Hand-over note after visiting a maker of warehouse equipment. It sells from a catalogue to parts stores and small distribution centres, whose pickers walk too far.

They want a low, battery-driven robot that drives under a loaded rack, jacks it up on a turntable and carries it to the picker. They expect to sell 300 a year.

- **Racks:** 1.2 m square, up to 500 kg. The centre of gravity lies up to 150 mm off the middle and 900 mm above the floor. Undersides are flat, 300 mm up. Corner legs stand 1,050 mm apart, clear, both ways.
- **Lifting:** legs at least 10 mm off the floor within 6 s. The load stays up if power fails.
- **Turning:** a full rack makes a quarter turn in 4 s. The robot spins on the spot within a 1,350 mm circle.
- **Driving:** at least 1 m/s fully loaded.
- **Floors:** dry painted concrete indoors, dusty, 5 to 40 °C. They rise or dip gently by up to 8 mm under any wheel.
- **Own mass:** 250 kg at most, for the stores' hoists.
- **Energy:** 48 V, and an 8-hour shift on one charge, driving about a third of the time. Charging points in the floor have two sprung brushes, 68 mm apart, that rise up to 30 mm.
- **Finding its way:** by code labels on the floor. It also checks a label under the middle of each rack.
- **Safety:** people use the same aisles. ISO 3691-4 applies to driverless trucks, and ISO 13854 to gaps that could crush.
- **Breakdown:** a robot that dies under a rack must be able to set it down from one end of the robot, and then be pushed out.

The maker has a general fabrication, machining and assembly works. It has the usual suppliers of castings, mouldings, forgings, extrusions, sheet work, heat treatment, coatings, electronics and drive parts.

**Design reasoning**

## What the rack dictates

I make the robot 278 mm high with a 60 mm stroke. It passes 22 mm under the rack and raises it 38 mm.

Own mass is about 200 kg, so 700 kg moves. I start at 0.5 m/s² and stop at 1.0 m/s², or at 1.3 m/s² when empty.

- Stopping takes 700 × 1.0 = 700 N at the drive tyres.
- The lift raises the payload and about 60 kg of plate, turntable and deck: 5.5 kN.
- A full rack's inertia is 500 × (1.2² + 1.2²)/12 + 500 × 0.15² = 131 kg m².

## Main choices

| Question | Chosen | Alternative | Why it loses |
|---|---|---|---|
| Uneven floor | Two rockers and a front caster beam | Sprung drive wheels | 700 N at 0.4 friction needs 1.75 kN on the drive wheels. An empty robot weighs 2.0 kN, so its casters would keep 0.25 kN, and less where a rise presses the springs |
| Lift | Four screws | Scissor | Arms 380 long, closed to 100 high, stand at 15°: 5.5/tan 15° = 20.5 kN of thrust |
| Keeping screws level | One motor, one idler ring | Four motors | One that stops tilts the load |
| Turntable | Geared slewing bearing, bore 230 | Centre pivot and rollers | The pivot blocks the view of the rack's label |
| Shell | Two vacuum-formed halves | Injection moulding | 300 sets a year don't justify moulds for 600 × 900 mm halves |

## Six wheels on three pivots

Each rocker joins a 165 mm drive wheel to a rear caster. The front casters share a beam. The rocker pivots stand 180 behind the axle and the beam pivot 440 ahead, so the frame rests on three points and all six wheels stay down within the pivots' travel.

With the casters trailing, the drive wheels take 415/595 × 230/410 = 39 % of a centred payload. With their own gearmotors it is about 42 % of the whole, an estimate.

**Tipping.** Starting throws a 900 mm high load back by 900 × 0.5/9.81 = 46. The payload then acts 196 aft. About 160 kg of the robot rides on the pivots with it, so together they act 500 × 196/660 = 148 aft. The pivots stand at 180. When braking with the load toward a front corner, they act 151 toward the line from a rocker pivot to the middle of the front casters, which is 222 away. A floor 8 up and 8 down adds up to 900 × 16/620 × 500/660 = 18 to each.

**Pivot pins.** The beam's pivot carries most, about 4.0 kN, when the robot brakes with the load forward. The trailing casters stand 25 behind its middle, so the rear seat takes 4.0 × (20.7 + 25)/41.4 = 4.4 kN. At 11.7 from the beam's face that bends the 20 mm pin with 52 Nm, or 66 MPa.

**Drive.** Each 750 W servo gearmotor, 20:1, gives 2.39 × 20 × 0.9 = 43 Nm. Starting takes 350 N, plus about 140 N of rolling drag, or 20 Nm a wheel. At 150 rpm the robot does 1.3 m/s.

## Lifting inside 278 mm

Four Tr30x6 screws stand on a 234 mm radius. A 30-tooth motor gear turns a 126-tooth idler ring, which turns a 30-tooth gear on each screw. Ten turns at 150 rpm give 60 mm in 4 s.

Greased, the screws need 5,500 × 0.0135 × tan(4° + 7°) = 14 Nm, plus losses in gears and bearings. The motor has 43 Nm, and I limit it to 36. The 4° lead is below the 7° friction angle, so the screws lock themselves.

At 36 Nm the motor gear's teeth carry 36/0.045 = 800 N. That is about 50 MPa at their roots over the idler's 15 mm face. The flanks govern: about 250 MPa at a lift's 14 Nm, where plain C45 lasts at about 400.

Two 24 mm posts take side loads and stop the travel. Each nut turns in slots until it bears, so all four share the load.

The idler runs round a 68 mm bore for the floor camera. A second camera looks up through a window and the deck.

## Turning the rack

A quarter turn in 4 s needs 4 × 1.57/4² = 0.39 rad/s², or about 53 Nm with the deck. A 400 W gearmotor and a 6:1 ring give 130 Nm.

The motor hangs under the lift plate, 5 above the gear cover. That sets the plate's height.

Turned across, the deck is 1,054 wide. It must therefore stand at zero before the robot drives between legs. A magnetic switch in the lift's cover senses that by a magnet flush in the deck, 43 above it. An inductive switch would need a steel flag that passes 4 above it, where a finger could be crushed.

## People, fingers and floor

A laser scanner looks ahead over a hood that falls toward the nose. Safety edges wrap both ends. A PL d safety controller takes torque off and closes the brakes.

The lift's cover stays 43 below the deck and 25 inside the shell's opening; ISO 13854 asks 25 for a finger. With only 25 below the deck, the cover's screw heads and the pinion's washer would leave about 23. A bellows closes the lift at every height.

## Pieces

| Pieces | Material | Process and what it asks |
|---|---|---|
| Base plate, rails, pads | S235 | Laser, saw, weld; pads are faced after welding |
| Rocker arms, beam | S235, 20 mm | Plasma; pivot bands milled to 18 |
| Lift base, lift plate, seats | 6061-T6 | Milled |
| Deck | 6061-T6, 15 mm | Routed, with 6 mm pockets below |
| Gears | C45 | Turned and hobbed; keyed ones also broached |
| Pivot pins, posts | C45 | Turned, hardened, ground |
| Guide bushes | Phosphor bronze | Turned |
| Wheel hubs, treads | 6061-T6, TPU | Turned; tread moulded into rim grooves |
| Lift covers, bellows frame | 6061-T6 | Laser |
| Trays, straps, sensor brackets | DC01 | Laser, bend |
| Shells | ABS, 3.5 mm | Vacuum formed with 1° draft, routed |
| Charging block, contacts | Acetal, copper | Milled |

The mass limit decides the aluminium. The deck is about 0.009 m³ and the lift plate 0.003 m³. In steel of the same size they would add about 62 kg and pass 250.

Motors, screws, bearings, casters, battery, drives and sensors are bought.

## Power and leads

The battery holds 48 × 30 = 1,440 Wh. Two copper contacts lie flush under the tail, 68 apart. A 48 V service socket at the rear runs the lift and releases the brakes without the battery.

Most cables follow the frame's rails. Those to the lift pass through a level loop of 90 radius, whose clips pass each other at half stroke, so its length hardly changes. Each rocker's leads run in a free bow.

## Building and servicing

1. Weld the frame and machine its pads.
2. Bolt on the rockers and beam.
3. Lower in the lift drive, built aside, then add the lift plate and turntable.
4. Fit trays, scanner, battery and cables.
5. Lower on the shells and plug their leads in through the opening.
6. Fit the bellows, cover and deck.

A loose hatch in the deck opens on the main switch and fuses. The deck's facing lifts off with its magnets to bare the deck screws and four hoisting threads.

## Check against the brief

- **500 kg, 150 off centre, 900 high:** met for tipping, floor's tilt included: 166 against 180 aft (the battery, 422 aft, adds 15 × 422/660 = 10), and 169 against 222 toward a front corner. Deck stress under a rack that bears on one edge is to be tested.
- **Between legs, under rack:** met on a level floor, 922 wide and 278 high, or 281 where the lower switch stops the lift. Of the 19 then left under the rack, a leaning deck's tail takes 8 + 347 × 16/620 = 17, which leaves 2. If the rack's legs stand 8 low, it touches: missed there.
- **Legs 10 mm up within 6 s:** met on a level floor. The upper switch stops the lift at about 57, which leaves 35; 4 s. With the front and one rear side 8 down and the other side 8 up, a front leg, 780 ahead of the rocker pivots and 600 aside, sinks 780 × 8/620 + 600 × 16/756 = 23, which leaves 12, or 4 where the floor rises 8 under that leg: missed. With a spacer ring 18 lower it would stay on the floor. To mend this and the height under the rack, the stroke must grow by 12 and the ring come 6 lower, with more for tolerances and for the sag under load, which is still to be measured.
- **Load held without power:** met, 4° lead against 7° friction angle, and the motor's brake closes.
- **Quarter turn in 4 s:** met, 53 Nm against 130.
- **Spin within 1,350:** met, 1,227.
- **1 m/s:** met, 1.3.
- **8 mm unevenness:** met for one wheel, or both drive wheels, off level: the least travel is 10. Wheels on a rise beside others in a dip can use it up. As the frame tilts too, the stops must give more than 8 + 8 = 16: about 19 under the drive wheels and 25 under a front caster, with the room over the wheels and under the safety edges worked out anew. The buffers must be softer too, or they take nearly all the weight off an empty robot's drive wheel.
- **250 kg:** about 200 by estimate, to be weighed.
- **8 hours:** to be tested. Charged to 95 %, the battery allows 171 W on average, and electronics and lights take about 63. Driving takes 140 × 1.3/3 = 61 at the tyres, which leaves 47 for losses, starts, lifts and brakes.
- **Dust, 5 to 40 °C:** not shown. The heat under the shell is to be worked out for 40 °C, and dust on the floor camera and gears to be tested.
- **48 V floor charging, code labels:** provided for, to be tested on site. The contacts stand 22 up, within the brushes' 30. Rear wheels 8 up lift them by 8 + 372 × 8/620 = 13, out of reach: missed there, so the buyer must be asked for a flatter floor at the charging points.
- **ISO 13854:** met for fingers under the deck: 43 over the cover's sheet and the turntable's switch, and about 41 over the cover's screw heads and the pinion's washer. Missed for hands, which need 100: the sinking deck closes from 100 to 43 above the shell, and the rising deck closes on the rack. Missed for toes, which need 50: the rack's legs stand about 35 off the floor and sink onto them. The scanners that are to watch flanks and tail must stop the lift too. **ISO 3691-4:** to be assessed.
- **Breakdown:** missed, except for a dead battery, which is to be tested with a service lead. Otherwise a crank from the tail must turn the idler ring, and the lead must release all brakes directly, the lift motor's too, or that one blocks the crank. A way for it past the battery and the rear rail must still be found.

Weak spots, accepted where no change is named:

- Braking throws weight forward. At 1.3 m/s² and with a centred load about 2.5 kN would stay on the drive wheels, which needs a friction of 700 × 1.3/2,500 = 0.36. A load 150 forward would need about 0.5. With the lift raised, the robot therefore stops at 1.0 m/s², for 0.5/1.3 = 0.38. From 1.3 m/s that takes 1.3 s, so the stop button's cut-off comes at 1.5 s. A slippery floor lengthens the stop, and stops measured on dusty paint must set the scanner's field.
- The flanks have no safety edge, so the robot spins only where the scanner has seen the circle clear. Scanners must also watch flanks and tail while it or a rack turns; their places are to be worked out.
- No scanner looks back, so reverse is held to 0.1 m/s.
- A load too far off centre leans the frame onto its stops. The gyroscope is to find that during the lift, and the load is set down.
- Changing the battery means taking off deck, lift cover, bellows and its frame, and rear shell.
- If both switch and encoder fail and the lift drives onto its lower stops, the screws' bearing covers can bend. Lowering takes only about 4 Nm, so a lower torque limit must be set for the way down.

## Not yet fit for a shared aisle

The model below doesn't yet have the longer wheel travel with softer buffers, the longer stroke with its lower spacer ring, the scanners for flanks and tail, or the crank with its direct brake release. All hold up its release: people walk beside it, and a dead drive strands the rack.

design.py (build123d, millimetres) builds the pieces and their assembly, and ends with product, the parts list, where each made piece names the folder of its shop programs. Its other words: bodies: what moves as one, the first standing still; joins: how the copies of a body hold; joints: a tree, each at 0 in the pose drawn; stops: copies that meet at the end of a range; couples: gears, screws, belts and cables; rolls: how it runs on the floor; cables: drawn only; order: each copy with the way it comes from, and how far; show: about six seconds of the product at work; along: threaded on before the wire is fixed; slings: cloth or cord fast to two bodies; bends: pressed aside as the other moves; carries: the load of its use; yearly: how many are made in a year; spec: the ratings, loads, sizes and flows of such a product; drives: what moves each axis; tools: tool points with their payload; unit: two parts of one bought reducer or screw. Part 1 of 4:

FILE: design.py
"""Under-rack jacking robot with a lifting turntable. The front is at -x, the floor at z = 0, the axle on the y axis."""

import functools
import math

from build123d import *


# Shell: a circle with two flats, in two halves that are each built with the nose along +x
BODY_R, BODY_W, BODY_CORNER = 600, 450, 150
SKIRT_Z, SHELL_WALL, SHELL_DRAFT, SHOULDER_R = 22, 3.5, 1, 8
SEAM, SEAM_NOTCH, SEAM_NOTCH_Z, SEAM_NOTCH_R = 1.5, 6, 190, 3.5
ARCH_R = 94
EDGE_NOTCH_X, EDGE_NOTCH_Z = 306, 37
WELL_X, WELL_Y, WELL_FRONT_R, WELL_REAR_R = 335, 300, 150, 65  # opening for the lift
BAY_X, BAY_W, BAY_R = 420, 170, 10  # the well runs on under the hatch, over main switch and fuses
FINGER = 25  # the least gap that the deck and the lift's cover leave to what stands still (ISO 13854)
ROOF_Z, ROOF_R = 218, 14000
TAIL_SHOULDER_Z, BEVEL_IN, BEVEL_UP, BEVEL_SEAM_W, CREST_R = 194, 55, 30, 315, 20
# x, crown height, hood edge y and z, valley y and z, shoulder height
HOOD = [(-40, 218, 369, 214, 401, 207, 198), (60, 217, 362, 213, 397, 205, 197), (160, 213, 350, 209, 389, 200, 192),
        (260, 204, 330, 200, 376, 187, 180), (360, 191, 302, 186, 352, 168, 163), (460, 173, 265, 167, 318, 149, 144),
        (560, 152, 211, 147, 268, 133, 130), (660, 127, 160, 124, 215, 117, 115)]
QUARTER = 34  # direction of the stop button, and of the cutter at the corners
STRIP_X, STRIP_SIDE_END, STRIP_Z, STRIP_DIP, STRIP_H, STRIP_END_R = 178, 320, 113, 38, 19, 6
STRIP_FALL = (190, 108, -140)  # across the quarter: where the dip starts, turns and ends
BAR_H, BAR_R, BAR_FLANGE, BAR_T = 17, 5, 3, 6
LONG_BAR, SHORT_BAR, LONG_BAR_Z, SHORT_BAR_Z = 80, 60, 86, 54
FRONT_BARS, REAR_BARS = (242, 252), (221, 211)  # middles of the long and the short bar
SKIRT_SCREW_Z, FRONT_SKIRT_X, REAR_SKIRT_X = 54, (128, 205), (131, 257)
END_SCREWS = [(-36.7, 54), (-12.5, 48), (12.5, 48), (36.7, 54)]  # direction and height
ROOF_SCREW, ROOF_SCREW_Z = (11, 361), 213.4  # one each side of the seam
SHELL_HOLE = 7  # 1 of room all round each M5 screw, for the forming's scatter and its growth when warm
TIE_ANGLES, TIE, TIE_GAP = (-27, -9, 9, 27), (20, 64, 12), (32, 6)  # bridges behind the light strip's slot
BUTTON_Z, START_ANGLE = 149, 23.7
STOP_POCKET, START_POCKET = (100, 66, 44, 38), (34, 34, 28, 7)  # width, height, floor, depth
# Stop and start button; key switch and service socket
DISHES = [(-QUARTER, STOP_POCKET), (-START_ANGLE, START_POCKET), (START_ANGLE, START_POCKET), (QUARTER, START_POCKET)]
CUP_WALL, CUP_RIM, MOUTH_R, BUTTON_HOLE = 3, 5, 2.5, 22.3
SCANNER_X, SCANNER_SIDE, SCANNER_Z, SCANNER_FOOT = 441, 60, 128, 54
SCANNER_HOLE_R, SCANNER_VENTS = 3.5, (-18.5, -14, -9.5)
EDGE_W, EDGE_CORNER, EDGE_DEPTH, EDGE_Z, EDGE_H = 461, 120, 16, 16.5, 20  # it leads the shell round the corners too, and its ends curl in
SHELL_SEAT = SHELL_WALL - 0.8  # the draft seats the wall on its brackets, this far inside the outline
EDGE_R = BODY_R - SHELL_SEAT + EDGE_DEPTH

# Deck
DECK_R, DECK_W, DECK_CORNER, DECK_Z, DECK_T, FACING_T = 527, 422, 190, 260, 15, 3
DECK_OPENING = 210
MAGNET_D, MAGNET_T, DECK_SINK = 14, 3, 11.1  # magnets under the facing stand in the counterbores, on the deck's screws
HATCH_X, HATCH_L, HATCH_W, HATCH_R = 372, 112, 180, 4
HATCH_T, HATCH_SUNK, HATCH_LEDGE = 6, 9, 12
EYE_PCD = 460  # four M8 threads under the facing take DIN 580 eye bolts, to hoist the robot
CLEAR_Z = 217  # top of the scanner and of the lift's cover
SCANNER_HEAD = CLEAR_Z - SCANNER_Z - SCANNER_FOOT
POCKET_R, POCKET_DEPTH, POCKET_RIB, POCKET_FROM, POCKETS = 290, 6, 20, 24, 10  # under the deck

# Drive wheel
WHEEL_D, WHEEL_W, WHEEL_FACE_Y, HUB_D, CAP_D = 165, 50, 441, 154, 31
AXLE_Z = WHEEL_D / 2
WHEEL_PCD, HUB_DISH, HUB_SINK = 48, 70, 7.5
HUB_WEB, HUB_RECESS, CAP_T = 18, 130, 6
RIM_GROOVES, RIM_GROOVE_W, RIM_GROOVE_DEPTH = (13, 37), 8, 2  # they key the tread sideways, and a knurl between them keys it round

# Metric coarse screws: pitch, clearance hole, counterbore
PITCH = {3: 0.5, 4: 0.7, 5: 0.8, 6: 1.0, 8: 1.25}
TAP_DRILL = {3: 2.5, 4: 3.3, 5: 4.2, 6: 5.0, 8: 6.8}
CLEAR = {3: 3.4, 4: 4.5, 5: 5.5, 6: 6.6, 8: 9}
SINK = {6: 11, 8: 15}
CLINCH = {3: 4.2, 4: 5.4}  # holes for self-clinching pillars and nuts
PLAY, PRESS, TURNED_PRESS, LEAD_IN = 0.04, 0.04, 0.08, 0.5
SHEET_T, STIFF_T = 2, 3
EDGE_BREAK = 0.3  # on the cut edges that a hand meets

# Welded frame
BASE_T, CARRIER_T, CARRIER_Z, CARRIER_H, CARRIER_TAB, PAD_T = 6, 5, 17, 19, 20, 12
FLOOR = SKIRT_Z + BASE_T
LAND_T, LAND_Y, PAD_BACK = 11, 36, 32  # the part of a pad that is faced after welding
PAD_EAR, PAD_CLAMPS = 26, [(0, 52), (0, 90)]  # screws through pad and base plate place the pad for welding, and hold the frame for machining
CARRIER = (EDGE_R - EDGE_DEPTH, EDGE_W - EDGE_DEPTH, EDGE_CORNER - EDGE_DEPTH)  # radius, half width, corner
EDGE_X = EDGE_NOTCH_X + 2
RAIL_W, RAIL_H, RAIL_WALL, RAIL_Y, RAIL_FRONT, RAIL_REAR = 30, 60, 4, 255, -285, 300
RAIL_TOP = FLOOR + RAIL_H
WHEEL_BAY, WHEEL_BAY_CORNER, CASTER_BAY, SERVICE_HOLE = (156, 274), 2, 154, 40
GUSSET_L, GUSSET_H, GUSSET_T, GUSSET_LAND, GUSSET_PITCH = 28, 40, 8, 6, 60
BRACKET_Y, BRACKET_W, BRACKET_T = BODY_W - SHELL_SEAT, 20, 5
BRACKET_SPINE = [(-34, 2.5, 0), (-2.5, 2.5, 5), (-2.5, 36, 0)]  # a folded sheet's middle line: x, z, inner radius
GUARD_Y, GUARD_W, GUARD_H, GUARD_T, GUARD_R, GUARD_SCREW = 418.5, 51, 155, 1.5, 75, (108, 412)
GUARD_SPINE = [(-116, 0.75, 0), (-95.75, 0.75, 1.5), (-95.75, GUARD_H - 0.75, GUARD_R), (95.75, GUARD_H - 0.75, GUARD_R), (95.75, 0.75, 1.5), (116, 0.75, 0)]
STAY_W, STAY_SPINE = 38, [(58, 1.5, 0), (9, 1.5, 3), (9, 24.8, 3), (-9, 24.8, 0)]

# Rockers and caster beam
# The pivots lie nearer to the drive wheels than to the casters, so the drive wheels carry 42 % of the loaded weight.
# The rated load is 500 kg with its centre within 150 of the deck's and 900 high; the robot then starts at 0.5 m/s2 and stops at 1.0 on all six wheels.
# A load further out leans the frame through the buffers onto the heels, and the casters then bear it, with the safety edges clear of the floor.
ARM_Y, ARM_T, PIVOT_X, BEAM_X = 378, 20, 180, -440
ROCKER_RANGE, BEAM_RANGE = (-4, 2), (-1.75, 1.75)  # a drive wheel 20 above or 10 below the casters; 12 under one front caster
HEEL, HEEL_ROOT = (70, 88), 6  # a milled heel on each side of a pivot, from and to: it lands flat on the pad at the end of the range
BAND_W, BAND_T = 50, 18  # the rolled plate is faced on both sides where it runs between the seats
PIN_D, PIN_L, BUSH_OD, BUSH_FLANGE, BUSH_WALL = 20, 70, 23, 30, 1.5
SEAT_T, SEAT_W, SEAT_FOOT, SEAT_FOOT_T, SEAT_PITCH, SEAT_DOWELS = 20, 40, 74, 10, 58, 24
SEAT_GAP = BAND_T / 2 + BUSH_WALL + 0.2
SEAT_H = AXLE_Z - FLOOR - LAND_T
CIRCLIP_T, CIRCLIP_GROOVE, CIRCLIP_SLOT = 1.2, 19, 1.3  # DIN 471 20 x 1.2, and its groove's diameter and width
CIRCLIP_BACK, CIRCLIP_LUG, CIRCLIP_HOLE, CIRCLIP_GAP = 2.6, 4, 2, 3.6
CIRCLIP_AT = SEAT_GAP + SEAT_T + 0.5  # clear of the seats, so that the bushes' flanges take the side loads
BUFFER_D, BUFFER_H, BUFFER_X, BUFFER_GAP = 20, 20, 55, 0.3  # about 1 kN a mm
BELLY = BUFFER_H + BUFFER_GAP - SEAT_H
CASTER_D, CASTER_H, CASTER_TRAIL, CASTER_HOLES, CASTER_TOP_T = 75, 102, 25, (60, 80), 5
REAR_CASTER, FRONT_CASTER_Y, CASTER_PLATE_T = (385, 310), 200, 12
SADDLE = CASTER_H + CASTER_PLATE_T - AXLE_Z
ARM_EYE, BEAM_EYES = (290, 30), [(-70, 10), (70, 10)]  # they hold arm and beam for milling and coating

# Servo gearmotors, 20:1: gearbox side and length, pilot, motor side, tail, hypoid offset
BIG, SMALL, RATIO = (100, 90, 68, 80, 245, 12), (80, 70, 50, 60, 210, 12), 20
BIG_PCD, SMALL_PCD, PILOT_H = 90, 68, 6
PLUG_BACK, PLUG_PITCH, PLUG_H = 20, 28, 14
SHAFT_D, SHOULDER_D, KEY_B, KEY_L, KEY_SUNK, KEYWAY = 20, 28, 6, 20, 3.5, 12.8  # DIN 6885 A 6 x 6
WASHER_D, WASHER_T = 30, 6

# Lift
STROKE, LEAD, LEAD_D = 60, 6, 30
LIFT_COVER_Z = CLEAR_Z - SHEET_T
SCREW_TOP = LIFT_COVER_Z - 2  # screws and posts end under the lift's cover
MODULE, BACKLASH, GEAR_TEETH, IDLER_TEETH, PINION_TEETH, RING_TEETH = 3, 0.15, 30, 126, 20, 120
GEAR_L, GEAR_FACE, GEAR_HUB, IDLER_T, IDLER_SPOKES = 25, 16, 30, 15, 6
LIFT_R, SCREW_ANGLES = MODULE * (GEAR_TEETH + IDLER_TEETH) / 2, (50, 130, 230, 310)
LIFT_BASE_T, LIFT_BASE_L, LIFT_BASE_W, LIFT_BASE_SINK = 25, 380, 474, 6
LIFT_BASE_SCREWS = [(a * x, b * y) for x, y in ((104, 222), (178, 105)) for a in (-1, 1) for b in (-1, 1)]
GEAR_Z = FLOOR + LIFT_BASE_T
THRUST, IDLER_BEARING = (20, 47, 20.6), (100, 125, 13)  # 3204 and 61820: bore, outside, width
COVER_D, COVER_T, COVER_PCD = 70, 3, 60
SIGHT_D, SIGHT_PILOT, HUB_PCD, HUB_SHOULDER, CLAMP_T = 68, 76, 88, 107, 5
IDLER_Z, IDLER_SEAT = GEAR_Z + GEAR_L - GEAR_FACE, IDLER_BEARING[1] - 0.03  # N7
CLAMP_Z = IDLER_Z + IDLER_BEARING[2]
BRIDGE_L, BRIDGE_W, BRIDGE_SPAN, BRIDGE_H, BRIDGE_T, BRIDGE_SINK = 96, 164, 122, 45, 16, 8.5
BRIDGE_SCREWS, BRIDGE_DOWELS = [(-39, -71.5), (39, -71.5), (-39, 71.5)], [(0, -71.5), (0, 71.5)]  # seen from above; the motor lies over the fourth corner
POST_Y, POST_D, POST_FOOT, POST_ROOT = 215, 24, 32, 0.6
NUT, GUIDE = (45, 72, 12, 60, 4, 56), (38, 62, 10, 50, 6, 68)  # body, flange, its thickness, screw circle, length above and below it
NUT_FLOAT, NUT_SLOT, NUT_STEPS = 1, 7, 8  # a nut floats in its bore, and turns in slots by one step of its holes
PLATE_Z, PLATE_T, PLATE_R, PLATE_X, PLATE_Y, PLATE_HOLE = 165, 20, 281, 192, 217, 196
PLATE_NOTCH = [(178, 90), (PLATE_X, 120)]  # passes the lift's gearbox
PLATE_TOP, PLATE_SINK = PLATE_Z + PLATE_T, 6.5
POST_TOP = SCREW_TOP - WASHER_T

# The lift's guard: a cover that rises with it, a frame that stands in the well, and a bellows between them
PLEAT, FOLDS, CUFF_T, FABRIC = 20, 4, 1.5, 2  # the fabric's width in a level cut
COVER_PILLAR, FRAME_PILLAR = LIFT_COVER_Z - PLATE_TOP, 90
PILLAR_M, PILLAR_PITCH, PILLAR_STUD, PILLAR_AF, PILLAR_DEPTH = 4, 0.7, 8, 7, 8
COVER_PILLARS = [(x, s * y) for x, y in ((-215, 75), (-95, 200), (95, 200), (178, 125)) for s in (-1, 1)]
SIDE_PILLARS = [(x, s * 235) for x in (-65, 170) for s in (-1, 1)]  # the first pair stands aft of the turntable's leads, which rise with the lift
FRONT_PILLARS = [(-265, s * 135) for s in (-1, 1)]
FRAME_Z, FRAME_GAP, FRAME_TAB, FRAME_SINK, RUNNING_GAP = RAIL_TOP + SHEET_T + FRAME_PILLAR, 3, 16, 9, 2

# The loop of cable to the lift, a level half circle round the right guide post between two clips
LOOP_R, LOOP_Y, LOOP_BACK = 90, 190, 220
LOOP_H = (PLATE_Z + STROKE / 2 - RAIL_TOP - SHEET_T) / 2  # from each clip to its bracket's foot: the clips are level at half stroke
CLIP_D, CLIP_W, CLIP_WALL, CLIP_LEG_T, CLIP_SCREW, CLIP_END = 13, 12, 2.3, 1.8, 14, 20
CLIP_SPINE, CLIP_BRACKET_W, CLIP_FEET = [(26, 1.5, 0), (1.5, 1.5, 3), (1.5, 60, 0)], 28, [(18, -7), (18, 7)]

# Turntable
TURN_R = MODULE * (PINION_TEETH + RING_TEETH) / 2
SLEW_BORE, SLEW_RACE, SLEW_RING, SLEW_STEP, SLEW_FACE, INNER_PCD, OUTER_PCD = 230, 288, 27, 5, 22, 258, 320
SPACER_Z, SPACER_BORE, SPACER_D, SPACER_LIP = PLATE_TOP + SLEW_STEP + SLEW_RING, 276, 344, 3
PINION_Z = PLATE_TOP + 3
DOWEL_D, DOWEL_L, DOWEL_DEEP, SLEW_DOWELS = 8, 20, 12, (0, 180)
DOWEL_SLOT, DOWEL_SLIDE = DOWEL_D + PLAY, 2  # a dowel's slot: its width, and the room along it

# Sensors and their brackets
SWITCH, SWITCH_PITCH, SWITCH_EYE, SWITCH_GAP = (30, 18, 10), 12, 9, 4  # it senses this far from its middle, across this gap
SWITCH_LAG = 5  # it lets go only when a flag's edge has passed its eye by this much
ZERO_R, ZERO_ANGLE, ZERO_SCREWS = 266, 200, (-47, -35)
ZERO_SHELF = CLEAR_Z - SWITCH[2] - STIFF_T / 2 - PLATE_TOP  # the switch lies flush in the lift's cover
ZERO_SPINE = [(-54, 1.5, 0), (-21, 1.5, 3), (-21, ZERO_SHELF, 3), (16, ZERO_SHELF, 0)]
ZERO_MAGNET_D, ZERO_MAGNET_T = 25, 6  # flush in the deck's underside; at zero it lies over the eye of the turntable's switch
LIMIT_X, LIMIT_W, LIMIT_SCREWS, LIMIT_EARLY = 69, 44, (-10, 10), 3  # this far before their stops, the flag has set the lower switch and freed the upper one
VANE_Y, VANE_H, VANE_SCREW_IN = -PLATE_Y - 3, 62, 16
VANE_SPINE = [(26, 1, 0), (1, 1, 2), (1, VANE_H, 0)]
LIMIT_SPINE = [(30, 1.5, 0), (-1.5, 1.5, 3), (-1.5, 118, 0)]
LIMIT_Y = VANE_Y - SWITCH_GAP - SWITCH[2]
LIMITS = [PLATE_Z - VANE_H + lift - GEAR_Z for lift in (LIMIT_EARLY, STROKE - LIMIT_EARLY - SWITCH_LAG)]  # lower, upper
CAMERA_SPINE, CAMERA_W = [(-54, 1, 0), (-33, 1, 2), (-33, 45, 2), (33, 45, 2), (33, 1, 2), (54, 1, 0)], 76
CAMERA, CAMERA_SCREWS = (44, 37, 3), (28, 62)
WINDOW_D, WINDOW_T, WINDOW_PCD = 226, 3, 210
SCANNER_SPINE, SCANNER_SCREWS, SCANNER_FEET = [(72, 1.5, 0), (40, 1.5, 3), (40, 86.5, 3), (-30, 86.5, 0)], 44, [(60, -16), (60, 16)]

# Electrics
BATTERY_X, BATTERY, STRAP_X, STRAP_W, STRAP_SCREW = 422, (200, 400, 150), (370, 470), 30, 215
STRAP_SPINE = [(-224, 1, 0), (-199, 1, 2), (-199, 149, 2), (199, 149, 2), (199, 1, 2), (224, 1, 0)]
FUSE_BLOCK, FUSE_LID, FUSE_STUDS, STUD_L, KNOB_Y, KNOB_D = (72, 110, 28), (60, 56, 3), 148, 12, -32, 32  # it stands on the front strap
CHARGE_X, CHARGE_BLOCK, CHARGE_SCREW, CONTACT, CONTACT_Y, CONTACT_PITCH = 552, (44, 180, 14), 80, (24, 48, 12), 34, 32
CONTACT_R, CONTACT_SUNK, CONTACT_POST, CONTACT_H = 4, CONTACT[2] - BASE_T, 16, 22
LUG_T, LUG_REACH, LUG_BARREL, LUG_ANGLE, SPRING_WASHER_T = 1.7, 18, 5.5, 45, 1.6
TRAY_H, TRAY_FOOT, TRAY_MIDDLE, TRAY_NOTCH = 142, 24, 82, (140, 16)
TRAY_SPINE = [(TRAY_FOOT, 1, 0), (-1, 1, 2), (-1, TRAY_H, 0)]
FRONT_TRAY_X, FRONT_TRAY_W, SIDE_TRAY_X, SIDE_TRAY_Y, SIDE_TRAY_W = -362, 640, 200, 336, 190
FRONT_STATIONS, SIDE_STATIONS, BOARD_STATION = (-296, -224, -138, -52, 52, 224, 296), (-42, 42), -52
FRONT_TRAY_SCREWS, SIDE_TRAY_SCREWS, TRAY_SCREW_IN = (-268, -94, 94, 268), (-88, 88), 14
CABLE_NOTCH, TRIM_LAP, TRIM_T = (18, 45, 8), 3, 1.5  # width, depth, corner
MODULE_SCREWS, MODULE_DEPTH, MODULE_FLANGE = 110, 45, 3
BOARD, BOARD_HOLES, STANDOFF_H = (72, 116, 1.6), (62, 106), 8
HARNESS_SPINE, HARNESS_L, HARNESS_SCREWS, HARNESS_X = [(13, 0.75, 0), (-7.75, 0.75, 1.5), (-7.75, 62, 0)], 130, (-50, 50), -20
SPEAKER, SPEAKER_PITCH = (-345, -360), 53
LAMP = (60, 46, 8)
JUNCTIONS = [(-252, -196, 90), (240, -170, 0)]  # on the gear cover, where a hand reaches them through the well: x, y, direction
JUNCTION, JUNCTION_SCREWS, PORTS, PORT_PITCH, PORT_H = (86, 36, 16), 75, 4, 16, 14

ON, UNDER = (Align.CENTER, Align.CENTER, Align.MIN), (Align.CENTER, Align.CENTER, Align.MAX)
FLIP = Rot(180, 0, 0)


# ---------------------------------------------------------------- outlines

def polar(r, angle, z=None):
    x, y = r * math.cos(math.radians(angle)), r * math.sin(math.radians(angle))
    return (x, y) if z is None else (x, y, z)


def corner_of(r, w, corner):
    """Centre and direction of the corner that joins the flat at w to the circle r."""
    x = math.sqrt((r - corner) ** 2 - (w - corner) ** 2)
    return (x, w - corner), math.degrees(math.atan2(w - corner, x))


def end_line(r, w, corner, back, z=0.0, back_w=None):
    """The edges round one end, from the flat at +y to the flat at -y, starting and ending at x = back."""
    (x, y), angle = corner_of(r, w, corner)
    mx, my = polar(corner, (angle + 90) / 2)
    left = [Vector(back, back_w or w, z), Vector(x, w, z), Vector(x + mx, y + my, z), Vector(polar(r, angle, z))]
    right = [Vector(p.X, -p.Y, z) for p in reversed(left)]
    return [Edge.make_line(*left[:2]), Edge.make_three_point_arc(*left[1:]), Edge.make_three_point_arc(left[3], (r, 0, z), right[0]),
            Edge.make_three_point_arc(*right[:3]), Edge.make_line(*right[2:])]


def half_plan(r, w, corner, back, z=0.0, back_w=None):
    edges = end_line(r, w, corner, back, z, back_w)
    return Wire([*edges, Edge.make_line(edges[-1] @ 1, edges[0] @ 0)])


def flatted_circle(r, w, corner):
    with BuildSketch(mode=Mode.PRIVATE) as plan:
        Circle(r)
        Rectangle(3 * r, 2 * w, mode=Mode.INTERSECT)
        fillet([v for v in plan.vertices() if abs(v.Y) > w / 2], corner)
    return plan.sketch


def edge_line(inset, z=0.0):
    """The three arcs of a safety edge's face, or of a line that far inside it, from +y to -y."""
    centre, angle = corner_of(EDGE_R, EDGE_W, EDGE_CORNER)
    left = [Vector(*centre, z) + polar(EDGE_CORNER - inset, a, 0) for a in (edge_end(), (edge_end() + angle) / 2, angle)]
    right = [Vector(p.X, -p.Y, z) for p in reversed(left)]
    return [Edge.make_three_point_arc(*left), Edge.make_three_point_arc(left[2], (EDGE_R - inset, 0, z), right[0]), Edge.make_three_point_arc(*right)]


def edge_end():
    """The direction in which a safety edge faces where it ends."""
    (x, _), _ = corner_of(EDGE_R, EDGE_W, EDGE_CORNER)
    return math.degrees(math.acos((EDGE_X - x) / EDGE_CORNER))


def well_plan(inset, front=WELL_FRONT_R, rear=WELL_REAR_R):
    with BuildSketch(mode=Mode.PRIVATE) as plan:
        Rectangle(2 * (WELL_X - inset), 2 * (WELL_Y - inset))
        fillet(plan.vertices().group_by(Axis.X)[0], front - inset)
        fillet(plan.vertices().group_by(Axis.X)[-1], rear - inset)
    return plan.sketch


def wall_inset(z):
    return (z - STRIP_Z) * math.tan(math.radians(SHELL_DRAFT))


def wall_plan(z, inset, back=-20):
    d = inset + wall_inset(z)
    return half_plan(BODY_R - d, BODY_W - d, BODY_CORNER - d, back, z)


def facing_out(angle, r=0.0, z=0.0):
    """An upright plane that looks outward in that direction, r from the middle."""
    return Plane(polar(r, angle, z), x_dir=polar(1, angle + 90, 0), z_dir=polar(1, angle, 0))


def circle_of(count, pcd, start=0.0):
    return [polar(pcd / 2, start + 360 * k / count) for k in range(count)]


def grid_of(x, y):
    return [(a * x / 2, b * y / 2) for a in (-1, 1) for b in (-1, 1)]


def around(centres, places):
    return [(x + u, y + v) for x, y in centres for u, v in places]


def half_section(*corners):
    """What is revolved about z. Each corner is (r, z), or (r, z, chamfer)."""
    points = []
    for k, (r, z, *size) in enumerate(corners):
        here = Vector(r, 0, z)
        sides = [Vector(c[0], 0, c[1]) - here for c in (corners[k - 1], corners[(k + 1) % len(corners)])]
        points += [here + side.normalized() * size[0] for side in sides] if size else [here]
    return Face(Wire.make_polygon(points))


def sheet_section(spine, thickness, width):
    """The section of a folded sheet at y = -width / 2, facing +y."""
    corners = [Vector(x, -width / 2, z) for x, z, _ in spine]
    ways = [(b - a).normalized() for a, b in zip(corners, corners[1:])]
    sides = []
    for shift in (thickness / 2, -thickness / 2):
        aside = [Vector(-way.Z, 0, way.X) * shift for way in ways]
        here, edges = corners[0] + aside[0], []
        for k in range(1, len(ways)):
            before, after, radius = ways[k - 1], ways[k], spine[k][2] + thickness / 2
            centre = corners[k] + (after - before) * radius
            start, end = corners[k] - before * radius + aside[k - 1], corners[k] + after * radius + aside[k]
            edges += [Edge.make_line(here, start), Edge.make_three_point_arc(start, centre + (before - after).normalized() * (start - centre).length, end)]
            here = end
        sides.append([*edges, Edge.make_line(here, corners[-1] + aside[-1])])
    return Face(Wire([*sides[0], Edge.make_line(sides[0][-1] @ 1, sides[1][-1] @ 1), *sides[1], Edge.make_line(sides[1][0] @ 0, sides[0][0] @ 0)]))


def gear_outline(teeth):
    """Involute teeth of 20 degrees, one of them centred on +x."""
    pitch = MODULE * teeth / 2
    base, tip, root = pitch * math.cos(math.radians(20)), pitch + MODULE, pitch - 1.25 * MODULE
    involute = lambda r: math.tan(math.acos(base / max(r, base))) - math.acos(base / max(r, base))
    half = lambda r: math.degrees((math.pi * MODULE / 2 - BACKLASH) / 2 / pitch + involute(pitch) - involute(r))
    low, edges = max(base, root), []
    for k in range(teeth):
        at = lambda r, side, step=0: polar(r, 360 * (k + step) / teeth + side * half(r), 0)
        for side in (-1, 1):
            edges.append(Edge.make_three_point_arc(at(low, side), at((low + tip) / 2, side), at(tip, side)))
            edges += [Edge.make_line(at(root, side), at(low, side))] if low > root else []
        edges += [Edge.make_line(at(tip, -1), at(tip, 1)), Edge.make_line(at(root, 1), at(root, -1, 1))]
    return Face(Wire(edges))


def meshed(teeth, with_teeth, angle):
    """How far a gear is turned to mesh with a central wheel, in that direction from it."""
    return (angle * (1 + with_teeth / teeth) + 180 + 180 / teeth) % (360 / teeth)


def drill(places, d, top, depth=None):
    """Holes down from z = top, right through unless a depth is given."""
    with Locations([(x, y, top) for x, y in places]):
        Cylinder(d / 2, depth or 300, align=UNDER, mode=Mode.SUBTRACT)


def tap(places, d, top, depth):
    """Blind threads, drilled two pitches deeper."""
    drill(places, d, top, depth)
    drill(places, TAP_DRILL[d], top, depth + 2 * PITCH[d])


def counterbore(places, d, top, depth):
    drill(places, CLEAR[d], top)
    drill(places, SINK[d], top, depth)


def pierce(plane, places, d, depth):
    """Holes through a wall that lies within depth of the plane."""
    with Locations([plane.location * Pos(u, v) for u, v in places]):
        Cylinder(d / 2, 2 * depth, mode=Mode.SUBTRACT)


def rims(part, diameters, levels):
    """The mouths of the bores of those diameters, at those heights."""
    return [e for e in part.edges().filter_by(GeomType.CIRCLE)
            if round(2 * e.radius, 2) in diameters and any(abs(e.arc_center.Z - z) < 0.01 for z in levels) and e.is_closed]


def dowel_slot(place, hole):
    """One dowel of a pair stands in a reamed hole, and the other in this slot, which points at the hole: both go in whatever their distance."""
    with BuildSketch(mode=Mode.PRIVATE) as slot:
        with Locations(place):
            SlotCenterToCenter(DOWEL_SLIDE, DOWEL_SLOT, rotation=math.degrees(math.atan2(hole[1] - place[1], hole[0] - place[0])))
    return slot.sketch


def dowel_mouths(part, places, z):
    return [e for e in part.edges().filter_by_position(Axis.Z, z - 0.01, z + 0.01) if any((e @ 0.5 - Vector(x, y, z)).length < DOWEL_D for x, y in places)]


# ---------------------------------------------------------------- shell

def hood_section(row, drop):
    """Fender, valley, flank and crowned hood at one station, lowered by drop."""
    x, crown, hood_y, hood_z, valley_y, valley_z, shoulder_z = row
    fender, flank = (valley_z - shoulder_z) / (BODY_W - valley_y), (hood_z - valley_z) / (valley_y - hood_y)
    steep = drop * math.hypot(1, flank)
    left = [Vector(x, BODY_W + 50, shoulder_z - 50 * fender - drop), Vector(x, valley_y + 12, valley_z - 12 * fender - drop),
            Vector(x, valley_y - 10, valley_z + 10 * flank - steep), Vector(x, hood_y + 6, hood_z - 6 * flank - steep),
            Vector(x, hood_y - 10, hood_z + (crown - hood_z) * 20 / hood_y - drop)]
    right = [Vector(x, -p.Y, p.Z) for p in left]
    top = Edge.make_three_point_arc(left[4], (x, 0, crown - drop), right[4])
    sides = [[Edge.make_line(a, b), Edge.make_spline([b, c], [b - a, d - c]), Edge.make_line(c, d), Edge.make_spline([d, e], [d - c, way])]
             for (a, b, c, d, e), way in ((left, top % 0), (right, -(top % 1)))]
    under = [right[0], Vector(x, right[0].Y, -50), Vector(x, left[0].Y, -50), left[0]]
    return Wire([*sides[0], top, *reversed(sides[1]), *(Edge.make_line(p, q) for p, q in zip(under, under[1:]))])


@functools.cache
def front_body(inset, foot):
    """The solid front half, inset from its outer face, standing on z = foot."""
    slopes = [(b[1] - a[1]) / (b[0] - a[0]) for a, b in zip([HOOD[0], *HOOD], [*HOOD[1:], HOOD[-1]])]
    hood = Solid.make_loft([hood_section(row, inset * math.hypot(1, slope)) for row, slope in zip(HOOD, slopes)])
    with BuildPart(mode=Mode.PRIVATE) as body:
        add(Solid.make_loft([wall_plan(foot, inset), wall_plan(DECK_Z, inset)], ruled=True))
        add(hood, mode=Mode.INTERSECT)
        walls = [f for f in body.faces() if abs(f.normal_at().Z) < 0.1 and f.normal_at().X > -0.9]
        rim = [e for f in walls for e in f.edges() if e.bounding_box().min.Z > STRIP_Z]
        fillet(rim, SHOULDER_R - inset)
    return body.part


@functools.cache
def rear_body(inset, foot):
    """The solid rear half: a wall, a bevel that widens toward the wheels, and a shallow dome."""
    shoulder, d = TAIL_SHOULDER_Z - 0.67 * inset, BEVEL_IN + 0.8 * inset
    crest = half_plan(BODY_R - d, BODY_W - d, BODY_CORNER - d, -20, shoulder + BEVEL_UP, BEVEL_SEAM_W - 2 * inset)
    with BuildPart(mode=Mode.PRIVATE) as body:
        add(Solid.make_loft([wall_plan(foot, inset), wall_plan(shoulder, inset), crest], ruled=True))
        add(Solid.make_sphere(ROOF_R - inset, Plane((0, 0, ROOF_Z - ROOF_R), (0, 0, -1), (0, 1, 0))), mode=Mode.INTERSECT)
        fillet([e for e in body.edges().filter_by(Plane.XY) if abs(e.center().Z - shoulder) < 0.1 and e.center().X > 0], SHOULDER_R - inset)
        dome = body.faces().filter_by(GeomType.SPHERE).sort_by(SortBy.AREA)[-1]
        fillet([e for e in dome.edges() if e.center().X > 0], CREST_R - inset)
    return body.part


def strip_height(across):
    """Middle of the light strip: two arcs take it from its height on the sides to that round the end."""
    start, turn, end = STRIP_FALL
    radius = ((start - end) ** 2 + STRIP_DIP ** 2) / (2 * STRIP_DIP)
    upper = radius * (start - turn) / (start - end)
    if across >= turn:
        return STRIP_Z - upper + math.sqrt(upper ** 2 - max(start - across, 0) ** 2)
    return STRIP_Z - STRIP_DIP + radius - upper - math.sqrt((radius - upper) ** 2 - max(across - end, 0) ** 2)


def strip_zone(grow):
    """All that lies level with the light strip, widened by grow."""
    start, turn, end = STRIP_FALL
    half = STRIP_H / 2 + grow
    with BuildPart(mode=Mode.PRIVATE) as zone:
        with BuildSketch(facing_out(QUARTER)):
            with BuildLine():
                for dz in (half, -half):
                    at = lambda across: (across, strip_height(across) + dz)
                    Line(at(start + 30), at(start))
                    ThreePointArc(at(start), at((start + turn) / 2), at(turn))
                    ThreePointArc(at(turn), at((turn + end) / 2), at(end))
                    Line(at(end), at(-400))
                for across in (start + 30, -400):
                    Line((across, strip_height(across) + half), (across, strip_height(across) - half))
            make_face()
        extrude(amount=BODY_R + 50)
        with BuildSketch(Plane.XZ.offset(-BODY_W + 30)):
            with Locations((STRIP_X - grow, STRIP_Z)):
                RectangleRounded(STRIP_SIDE_END - STRIP_X + grow, 2 * half, STRIP_END_R + grow, align=(Align.MIN, Align.CENTER))
        extrude(amount=-60)
        split(bisect_by=Plane.XZ, keep=Keep.BOTTOM)
        mirror(about=Plane.XZ)
    return zone.part


def shell_half(body, bars, skirt_x, well_r):
    """What both halves share: the skin with its seam, well, arches, notches, windows and screw holes."""
    with BuildPart(mode=Mode.PRIVATE) as half:
        add(body(0, SKIRT_Z))
        add(body(SHELL_WALL, 0), mode=Mode.SUBTRACT)
        split(bisect_by=Plane.YZ.offset(SEAM))
        extrude(well_plan(0, well_r, well_r), amount=DECK_Z, mode=Mode.SUBTRACT)
        with BuildSketch(Plane.XZ):
            with Locations((0, AXLE_Z)):
                Circle(ARCH_R)
            RectangleRounded(2 * SEAM_NOTCH, 2 * SEAM_NOTCH_Z, SEAM_NOTCH_R)
            with Locations((EDGE_NOTCH_X, 0)):
                RectangleRounded(BODY_R, EDGE_NOTCH_Z, SEAM_NOTCH_R, align=Align.MIN)
            for x, z, length in zip(bars, (LONG_BAR_Z, SHORT_BAR_Z), (LONG_BAR, SHORT_BAR)):
                with Locations((x, z)):
                    RectangleRounded(length, BAR_H, BAR_R)
            with Locations([(x, SKIRT_SCREW_Z) for x in skirt_x]):
                Circle(SHELL_HOLE / 2)
        extrude(amount=BODY_R, both=True, mode=Mode.SUBTRACT)
        add(strip_zone(0), mode=Mode.SUBTRACT)
        with Locations([facing_out(angle, BODY_R, z) for angle, z in END_SCREWS]):
            Cylinder(SHELL_HOLE / 2, 20, mode=Mode.SUBTRACT)
        drill([(ROOF_SCREW[0], s * ROOF_SCREW[1]) for s in SIDES], SHELL_HOLE, ROOF_Z, 20)
    return half.part


def make_front_shell():
    with BuildPart() as shell:
        add(shell_half(front_body, FRONT_BARS, FRONT_SKIRT_X, WELL_FRONT_R))
        with BuildSketch():
            with Locations((SCANNER_X, 0)):
                RectangleRounded(SCANNER_SIDE + 8, SCANNER_SIDE + 3, SCANNER_HOLE_R)
        extrude(amount=DECK_Z, mode=Mode.SUBTRACT)
    return shell.part


def make_rear_shell():
    with BuildPart() as shell:
        add(shell_half(rear_body, REAR_BARS, REAR_SKIRT_X, WELL_REAR_R))
        with BuildSketch():
            RectangleRounded(2 * BAY_X, BAY_W, BAY_R)
        extrude(amount=DECK_Z, mode=Mode.SUBTRACT)
        for angle, (width, height, _, _) in DISHES:
            with BuildSketch(facing_out(angle, BODY_R, BUTTON_Z)):
                Ellipse(width / 2, height / 2) if width > height else Circle(width / 2)
            extrude(amount=15, both=True, mode=Mode.SUBTRACT)
            outside = lambda p: math.hypot(p.X, p.Y) > BODY_R - wall_inset(p.Z) - 0.1
            fillet([e for e in shell.edges(Select.LAST) if all(outside(e @ t) for t in (0, 0.5, 1))], MOUTH_R)
    return shell.part


def button_cup(width, height, floor, depth):
    """A dish behind the wall, its floor's back on z = 0. A vacuum tool can't draw it, so it is bonded in"""
    top = CUP_WALL + depth
    mouth = top - SHELL_WALL - wall_inset(BUTTON_Z)
    oval = lambda grow: Ellipse(width / 2 + grow, height / 2 + grow) if width > height else Circle(width / 2 + grow)
    with BuildPart(mode=Mode.PRIVATE) as cup:
        for z, grow, mode in ((0, CUP_RIM, Mode.ADD), (CUP_WALL, 0, Mode.SUBTRACT)):
            with BuildSketch(Plane.XY.offset(z)):
                Circle(floor / 2 + 0.6 * grow)
            with BuildSketch(Plane.XY.offset(mouth)):
                oval(grow)
            loft(mode=mode)
        with BuildSketch():
            oval(CUP_RIM - 1.5)
        extrude(amount=top, mode=Mode.INTERSECT)
        add(rear_body(SHELL_WALL, 0).moved(facing_out(0, BODY_R - top, BUTTON_Z).location.inverse()), mode=Mode.INTERSECT)
        Hole(BUTTON_HOLE / 2)
    return cup.part


def make_stop_cup():
    with BuildPart() as cup:
        add(button_cup(*STOP_POCKET))
    return cup.part


def make_start_cup():
    with BuildPart() as cup:
        add(button_cup(*START_POCKET))
    return cup.part


def make_light_strip():
    """An LED strip in a soft sleeve whose flange is bonded behind the slot."""
    layer = lambda inset: Solid.make_loft([wall_plan(SKIRT_Z, inset), wall_plan(DECK_Z, inset)], ruled=True)
    with BuildPart() as strip:
        add((layer(0) - layer(SHELL_WALL)) & strip_zone(-0.25))
        add((layer(SHELL_WALL) - layer(SHELL_WALL + 4.5)) & strip_zone(BAR_FLANGE))
    return strip.part


def make_slot_bridge():
    """Bonded to the wall above and below the light strip, it carries the hood across the slot. Its feet are on z = 0."""
    with BuildPart() as bridge:
        with BuildSketch():
            RectangleRounded(*TIE[:2], 3)
        extrude(amount=-TIE[2])
        Box(2 * TIE[0], *TIE_GAP, align=UNDER, mode=Mode.SUBTRACT)
    return bridge.part


def white_bar(length):
    """An opal lens, its face on z = 0, with a flange behind the wall."""
    with BuildPart(mode=Mode.PRIVATE) as bar:
        with BuildSketch():
            RectangleRounded(length - 0.4, BAR_H - 0.4, BAR_R - 0.2)
        extrude(amount=-SHELL_WALL)
        with BuildSketch(Plane.XY.offset(-SHELL_WALL)):
            RectangleRounded(length + 2 * BAR_FLANGE, BAR_H + 2 * BAR_FLANGE, BAR_R + BAR_FLANGE)
        extrude(amount=SHELL_WALL - BAR_T)
    return bar.part


def make_long_bar():
    with BuildPart() as bar:
        add(white_bar(LONG_BAR))
    return bar.part


def make_short_bar():
    with BuildPart() as bar:
        add(white_bar(SHORT_BAR))
    return bar.part


def make_safety_edge():
    """A ribbed rubber profile with a contact strip inside, laid round one end."""
    path = Wire(edge_line(0, EDGE_Z))
    with BuildPart() as edge:
        with BuildSketch(Plane(path @ 0, polar(1, edge_end(), 0), path % 0)) as section:
            Rectangle(EDGE_DEPTH, EDGE_H, align=(Align.MAX, Align.MIN))
            fillet(section.vertices().group_by(Axis.X)[-1], 6)
            with Locations([(0, EDGE_H / 2 + k * 3) for k in (-1, 0, 1)]):
                Rectangle(1.6, 1, mode=Mode.SUBTRACT)
        sweep(path=path)
    return edge.part


# ---------------------------------------------------------------- places

SIDES = (-1, 1)  # left, right
PIVOTS = [*(Plane((PIVOT_X, s * ARM_Y, AXLE_Z), (1, 0, 0), (0, -1, 0)).location for s in SIDES), Plane((BEAM_X, 0, AXLE_Z), (0, 1, 0), (1, 0, 0)).location]
PADS = [Pos(PIVOT_X, -ARM_Y, FLOOR), Pos(PIVOT_X, ARM_Y, FLOOR) * Rot(0, 0, 180), Pos(BEAM_X, 0, FLOOR) * Rot(0, 0, -90)]
PAD_REACH = [ARM_Y - RAIL_Y - RAIL_W / 2] * 2 + [RAIL_FRONT - RAIL_W / 2 - BEAM_X]
PAD_SCREWS, PAD_DOWELS = (grid_of(pitch, 2 * SEAT_GAP + SEAT_T) for pitch in (SEAT_PITCH, SEAT_DOWELS))
PAD_BUFFERS, PAD_SCANNER = [(-BUFFER_X, 0), (BUFFER_X, 0)], [(-v, u - BEAM_X - SCANNER_X) for u, v in SCANNER_FEET]
AXLES = [Plane((0, s * (ARM_Y - ARM_T / 2), AXLE_Z), (-1, 0, 0), (0, s, 0)).location for s in SIDES]
WHEEL_OUT = WHEEL_FACE_Y - WHEEL_W - ARM_Y + ARM_T / 2
CASTERS = [*((REAR_CASTER[0], s * REAR_CASTER[1]) for s in SIDES), *((BEAM_X, s * FRONT_CASTER_Y) for s in SIDES)]
GUARD_SCREWS = grid_of(2 * GUARD_SCREW[0], 2 * GUARD_SCREW[1])
SKIRT = [(end * x, side) for end, row in ((-1, FRONT_SKIRT_X), (1, REAR_SKIRT_X)) for x in row for side in SIDES]
SCREWS, POSTS = [polar(LIFT_R, angle) for angle in SCREW_ANGLES], [(0, s * POST_Y) for s in SIDES]
BIG_HOLES, SMALL_HOLES = circle_of(8, BIG_PCD, 22.5), circle_of(6, SMALL_PCD, 30)
BRIDGE_HOLES, TURN_HOLES = [p for p in BIG_HOLES if abs(p[1]) > abs(p[0])], [p for p in SMALL_HOLES if abs(p[0]) > abs(p[1])]
TURN_FEET, EYES = [(v - TURN_R, u) for u, v in TURN_HOLES], circle_of(4, EYE_PCD, 45)
COVER_HOLES, HUB_HOLES = circle_of(3, COVER_PCD), circle_of(4, HUB_PCD)
NUT_HOLES, NUT_BOLTS, GUIDE_HOLES = circle_of(NUT_STEPS, NUT[3]), circle_of(4, NUT[3], 45), circle_of(2, GUIDE[3])
INNER_HOLES, OUTER_HOLES = circle_of(8, INNER_PCD, 22.5), circle_of(8, OUTER_PCD, 22.5)
SLEW_PINS, WINDOW_HOLES = [polar(INNER_PCD / 2, angle) for angle in SLEW_DOWELS], circle_of(4, WINDOW_PCD)
LIMIT_FEET = [(LIMIT_X + u, LIMIT_Y + 18) for u in LIMIT_SCREWS]
VANE_FEET = [(LIMIT_X + u, VANE_Y + VANE_SCREW_IN) for u in LIMIT_SCREWS]
HARNESS = [*(Pos(HARNESS_X, s * RAIL_Y, RAIL_TOP + SHEET_T) * Rot(0, 0, 90 * s) for s in SIDES), Pos(RAIL_FRONT, 0, RAIL_TOP + SHEET_T) * Rot(0, 0, 180)]
BOXES = [Pos(x, y, RAIL_TOP + SHEET_T) * Rot(0, 0, angle) for x, y, angle in JUNCTIONS]  # front, rear
JUNCTION_HOLES = [(s * JUNCTION_SCREWS / 2, 0) for s in SIDES]
REAR_PILLARS = [(RAIL_REAR, v) for v in HARNESS_SCREWS]
FRAME_PILLARS = [*SIDE_PILLARS, *FRONT_PILLARS, *REAR_PILLARS]
CLIP_X = LOOP_R - CLIP_D / 2 - CLIP_WALL
CLIP_BRACKETS = [Pos(-CLIP_X, LOOP_Y, PLATE_Z) * FLIP, Pos(CLIP_X, LOOP_Y, RAIL_TOP + SHEET_T) * Rot(0, 0, 180)]  # under the lift plate, on the gear cover
STUD_HOLES = [(0, s * FUSE_STUDS / 2) for s in SIDES]
ZERO = Pos(polar(ZERO_R, ZERO_ANGLE)) * Rot(0, 0, ZERO_ANGLE - 90)
TRAYS = [Pos(FRONT_TRAY_X, 0, FLOOR), *(Pos(SIDE_TRAY_X, s * SIDE_TRAY_Y, FLOOR) * Rot(0, 0, -90 * s) for s in SIDES)]
STRAP_HOLES = [(x, s * STRAP_SCREW) for x in STRAP_X for s in SIDES]
CHARGE_HOLES, CONTACTS = [(0, s * CHARGE_SCREW) for s in SIDES], [(0, s * CONTACT_Y) for s in SIDES]
CONTACT_HOLES = [(0, s * CONTACT_PITCH / 2) for s in SIDES]
SWITCH_HOLES = [(-SWITCH_PITCH / 2 - 4, 0), (SWITCH_PITCH / 2 - 4, 0)]
UPRIGHT = Plane((0, 0, 0), (0, 1, 0), (1, 0, 0))  # the face of a folded bracket's upright


def seen_from_above(place, points):
    return [tuple((place * Pos(u, v)).position)[:2] for u, v in points]


TRAY_HOLES = [p for tray, row in zip(TRAYS, (FRONT_TRAY_SCREWS, SIDE_TRAY_SCREWS, SIDE_TRAY_SCREWS))
              for p in seen_from_above(tray, [(TRAY_SCREW_IN, v) for v in row])]
FRAME_CLAMPS = [p for pad in PADS for p in seen_from_above(pad, PAD_CLAMPS)]
ZERO_FEET, ZERO_EYE = (seen_from_above(ZERO, [(u, 0) for u in row]) for row in (ZERO_SCREWS, [-SWITCH_EYE]))
ZERO_CABLE = seen_from_above(ZERO, [(30, 0)])[0]
LIFT_CLIP_FEET, FRAME_CLIP_FEET = (seen_from_above(place, CLIP_FEET) for place in CLIP_BRACKETS)
GEAR_COVER_NUTS = [*(p for box in BOXES for p in seen_from_above(box, JUNCTION_HOLES)), *SIDE_PILLARS, *FRONT_PILLARS, *FRAME_CLIP_FEET]

# ---------------------------------------------------------------- frame: MIG welded, then powder coated

def make_base_plate():
    tail = edge_line(EDGE_DEPTH + CARRIER_T)
    with BuildPart() as plate:
        with BuildSketch() as outline:
            with BuildLine():
                add(tail)
                mirror(about=Plane.YZ)
                for end in (tail[0] @ 0, tail[-1] @ 1):
                    Line(end, (-end.X, end.Y))
            make_face()
            with Locations([(0, s * (WHEEL_BAY[1] + 100)) for s in SIDES]):
                RectangleRounded(WHEEL_BAY[0], 200, 10, mode=Mode.SUBTRACT)
            fillet([v for v in outline.vertices() if abs(v.X) < WHEEL_BAY[0] and abs(v.Y) > ARM_Y], WHEEL_BAY_CORNER)
        extrude(amount=BASE_T)
        chamfer(plate.edges().filter_by(Plane.XY), EDGE_BREAK)
        with BuildSketch():
            with Locations((CHARGE_X, 0)):
                RectangleRounded(CONTACT[0] + 12, 2 * CONTACT_Y + CONTACT[1] + 14, 6)
            with Locations([(BATTERY_X, s * BATTERY[1] / 4.5) for s in SIDES]):  # the battery covers these
                RectangleRounded(BATTERY[0] - 40, 150, 20)
            with Locations([pad * Pos(0, s * (SEAT_GAP + SEAT_T / 2), -FLOOR) for pad in PADS for s in SIDES]):  # tap and reamer run out here
                SlotCenterToCenter(SEAT_PITCH, 12)
        extrude(amount=BASE_T, mode=Mode.SUBTRACT)
        drill(CASTERS, CASTER_BAY, BASE_T)
        drill([(0, 0)], SIGHT_PILOT, BASE_T)
        drill([*SCREWS, *POSTS], SERVICE_HOLE, BASE_T)
        drill([SPEAKER], 52, BASE_T)
        drill(FRAME_CLAMPS, CLEAR[8], BASE_T)
        drill(LIFT_BASE_SCREWS, 6, BASE_T)
        chamfer([*plate.faces().sort_by(Axis.Z)[0].inner_wires().edges(), *rims(plate, (CASTER_BAY, CLEAR[8]), (BASE_T,))], EDGE_BREAK)
        drill([*GUARD_SCREWS, *TRAY_HOLES, *STRAP_HOLES, *around([(CHARGE_X, 0)], CHARGE_HOLES)], 5, BASE_T)
        drill(around([SPEAKER], grid_of(SPEAKER_PITCH, SPEAKER_PITCH)), 3, BASE_T)
    return plate.part


def rail(length, holes):
    """Box section along x. The tapped holes in its top also vent it."""
    with BuildPart(mode=Mode.PRIVATE) as tube:
        with BuildSketch(Plane.YZ):
            RectangleRounded(RAIL_W, RAIL_H, 2 * RAIL_WALL)
            RectangleRounded(RAIL_W - 2 * RAIL_WALL, RAIL_H - 2 * RAIL_WALL, RAIL_WALL, mode=Mode.SUBTRACT)
        extrude(amount=length / 2, both=True)
        drill([(x, 0) for x in holes], 4, RAIL_H / 2, 2 * RAIL_WALL)
    return tube.part


RAIL_X = (RAIL_FRONT + RAIL_REAR) / 2
SIDE_RAIL = (RAIL_REAR - RAIL_FRONT + RAIL_W, [HARNESS_X - RAIL_X + u for u in HARNESS_SCREWS])
CROSS_RAIL = (2 * RAIL_Y - RAIL_W, HARNESS_SCREWS)


def make_side_rail():
    with BuildPart() as tube:
        add(rail(*SIDE_RAIL))
    return tube.part


def make_cross_rail():
    with BuildPart() as tube:
        add(rail(*CROSS_RAIL))
    return tube.part


def pivot_pad(reach):
    """Carries two bearing seats and two buffers, stops the heels, and runs along +y to a rail. Its land and holes are cut after welding, so both wheels run true."""
    half, ear = SEAT_FOOT / 2 + 2, HEEL[1] + 4
    right = [(half, -PAD_BACK), (half, -PAD_EAR / 2), (ear, -PAD_EAR / 2), (ear, PAD_EAR / 2), (half, PAD_BACK), (half, reach)]
    with BuildPart(mode=Mode.PRIVATE) as pad:
        with BuildSketch() as outline:
            Polygon(*right, *((-x, y) for x, y in reversed(right)), align=None)
            fillet(outline.vertices(), 5)
        extrude(amount=PAD_T)
        with Locations((0, 0, LAND_T)):
            Box(3 * ear, 2 * LAND_Y, PAD_T, align=ON, mode=Mode.SUBTRACT)
        drill(PAD_CLAMPS, CLEAR[8], PAD_T)
        drill(PAD_SCREWS, 8, PAD_T)
        drill(PAD_DOWELS, DOWEL_D, PAD_T)
        drill(PAD_BUFFERS, 6, PAD_T)
    return pad.part


def make_rocker_pad():
    with BuildPart() as pad:
        add(pivot_pad(PAD_REACH[0]))
    return pad.part


def make_beam_pad():
    with BuildPart() as pad:
        add(pivot_pad(PAD_REACH[2]))
        drill(PAD_SCANNER, 5, PAD_T)
    return pad.part


def make_gusset():
    """Two on each pad lead its moment into the whole height of the rail."""
    with BuildPart() as gusset:
        with BuildSketch():
            Polygon((0, 0), (GUSSET_L, 0), (GUSSET_L, GUSSET_LAND), (GUSSET_LAND, GUSSET_H), (0, GUSSET_H), align=None)
        extrude(amount=GUSSET_T)
    return gusset.part


def make_edge_carrier():
    """A rolled strip round one end: it carries the safety edge, and its four tabs the shell."""
    outer, inner = edge_line(EDGE_DEPTH), edge_line(EDGE_DEPTH + CARRIER_T)
    band = Face(Wire([*outer, Edge.make_line(outer[-1] @ 1, inner[-1] @ 1), *inner, Edge.make_line(inner[0] @ 0, outer[0] @ 0)]))
    with BuildPart() as carrier:
        extrude(band, amount=CARRIER_H, dir=(0, 0, 1))
        for angle, z in END_SCREWS:
            with BuildSketch(Plane.XZ.rotated((0, 0, angle - math.degrees(CARRIER_TAB / 2 / CARRIER[0])))):
                with Locations((CARRIER[0], 0)):
                    Rectangle(CARRIER_T, z + 8 - CARRIER_Z, align=(Align.MAX, Align.MIN))
            revolve(revolution_arc=math.degrees(CARRIER_TAB / CARRIER[0]))
            pierce(facing_out(angle, CARRIER[0], z - CARRIER_Z), [(0, 0)], 5, 2 * CARRIER_T)
        chamfer(carrier.faces().sort_by(Axis.Z)[0].edges().filter_by(GeomType.CIRCLE), EDGE_BREAK)
    return carrier.part


def make_shell_bracket():
    with BuildPart() as bracket:
        extrude(sheet_section(BRACKET_SPINE, BRACKET_T, BRACKET_W), amount=BRACKET_W, dir=(0, 1, 0))
        pierce(UPRIGHT, [(0, SKIRT_SCREW_Z - FLOOR)], 5, 2 * BRACKET_T)
    return bracket.part


def make_wheel_guard():
    with BuildPart() as guard:
        extrude(sheet_section(GUARD_SPINE, GUARD_T, GUARD_W), amount=GUARD_W, dir=(0, 1, 0))
        drill([(s * GUARD_SCREW[0], GUARD_SCREW[1] - GUARD_Y) for s in SIDES], CLEAR[5], GUARD_T)
    return guard.part


def make_seam_stay():
    """Welded on a wheel guard, it joins the two shells at their seam and holds the roof up."""
    with BuildPart() as stay:
        extrude(sheet_section(STAY_SPINE, STIFF_T, STAY_W), amount=STAY_W, dir=(0, 1, 0))
        drill([(0, s * ROOF_SCREW[0]) for s in SIDES], 5, STAY_SPINE[-1][1] + STIFF_T)
    return stay.part


# ---------------------------------------------------------------- rockers, caster beam and wheels

def heel(angle, pivot=0.0):
    """The ends, from left to right, of the heel that lies on the pad when its arm has turned by that angle."""
    ends = [Vector(-math.copysign(u, angle), -SEAT_H).rotate(Axis.Z, -angle) for u in HEEL]
    return sorted((pivot + end.X, end.Y) for end in ends)


def pivot_bore(arm, x):
    """The faced band, and the pin's bore through it."""
    skin = (ARM_T - BAND_T) / 2
    with Locations((x, 0, 0), (x, 0, ARM_T)):
        Box(BAND_W, 4 * SEAT_H, 2 * skin, mode=Mode.SUBTRACT)
    drill([(x, 0)], PIN_D, ARM_T)
    chamfer(rims(arm, (PIN_D,), (skin, ARM_T - skin)), LEAD_IN)


def make_rocker_arm():
    """The axle is the origin. The caster plate is welded under its far end."""
    boss, far = BIG_PCD / 2 + 10, REAR_CASTER[0]
    rear, front = (heel(angle, PIVOT_X) for angle in ROCKER_RANGE)
    with BuildPart() as arm:
        with BuildSketch() as outline:
            Polygon((0, BELLY), (front[0][0] - 12, BELLY), *front, (front[1][0], BELLY), (rear[0][0], BELLY), *rear, (far - 55, SADDLE), (far + 35, SADDLE),
                    (far + 35, SADDLE + 16), (far - 60, SADDLE + 32), (PIVOT_X + 60, 28), (PIVOT_X - 40, 28), (0, boss - 5), align=None)
            Circle(boss)
            fillet([v for v in outline.vertices() if 5 < v.X < far and v.Y > 0], 20)
            fillet([v for v in outline.vertices() if abs(v.Y - BELLY) < 0.01], HEEL_ROOT)
        extrude(amount=ARM_T)
        drill([(0, 0)], BIG[2], ARM_T)
        drill([*BIG_HOLES, ARM_EYE], CLEAR[8], ARM_T)
        chamfer(rims(arm, (BIG[2],), (0, ARM_T)), LEAD_IN)
        pivot_bore(arm, PIVOT_X)
    return arm.part


def make_caster_beam():
    end, foot = FRONT_CASTER_Y + 40, heel(BEAM_RANGE[0])
    right = [(foot[0][0], BELLY), *foot, (105, SADDLE), (end, SADDLE), (end, SADDLE + 10), (95, SADDLE + 32), (45, 28)]
    with BuildPart() as beam:
        with BuildSketch() as outline:
            Polygon(*right, *((-x, y) for x, y in reversed(right)), align=None)
            fillet([v for v in outline.vertices() if abs(v.X) < end and v.Y > 0], 10)
            fillet([v for v in outline.vertices() if abs(v.Y - BELLY) < 0.01], HEEL_ROOT)
        extrude(amount=ARM_T)
        drill(BEAM_EYES, CLEAR[8], ARM_T)
        pivot_bore(beam, 0)
    return beam.part


def make_caster_plate():
    with BuildPart() as plate:
        with BuildSketch():
            with Locations((0, -CASTER_HOLES[1] / 2 - 13)):
                RectangleRounded(CASTER_HOLES[0] + 26, 139, 12, align=(Align.CENTER, Align.MIN))
        extrude(amount=CASTER_PLATE_T)
        drill(grid_of(*CASTER_HOLES), 8, CASTER_PLATE_T)
    return plate.part


def make_pivot_pin():
    """Pressed into the arm by its middle; the ends run in the bushes, and a circlip on each keeps the pin between its seats."""
    run, tight, end, land = (PIN_D - PLAY) / 2, (PIN_D + PRESS) / 2, PIN_L / 2, BAND_T / 2
    with BuildPart() as pin:
        revolve(half_section((0, -end), (run, -end, 1), (run, -land), (tight, -land), (tight, land), (run, land), (run, end, 1), (0, end)))
        with BuildSketch(*(Plane.XY.offset(z) for z in (CIRCLIP_AT, -CIRCLIP_AT - CIRCLIP_SLOT))):
            Circle(PIN_D)
            Circle(CIRCLIP_GROOVE / 2, mode=Mode.SUBTRACT)
        extrude(amount=CIRCLIP_SLOT, mode=Mode.SUBTRACT)
    return pin.part
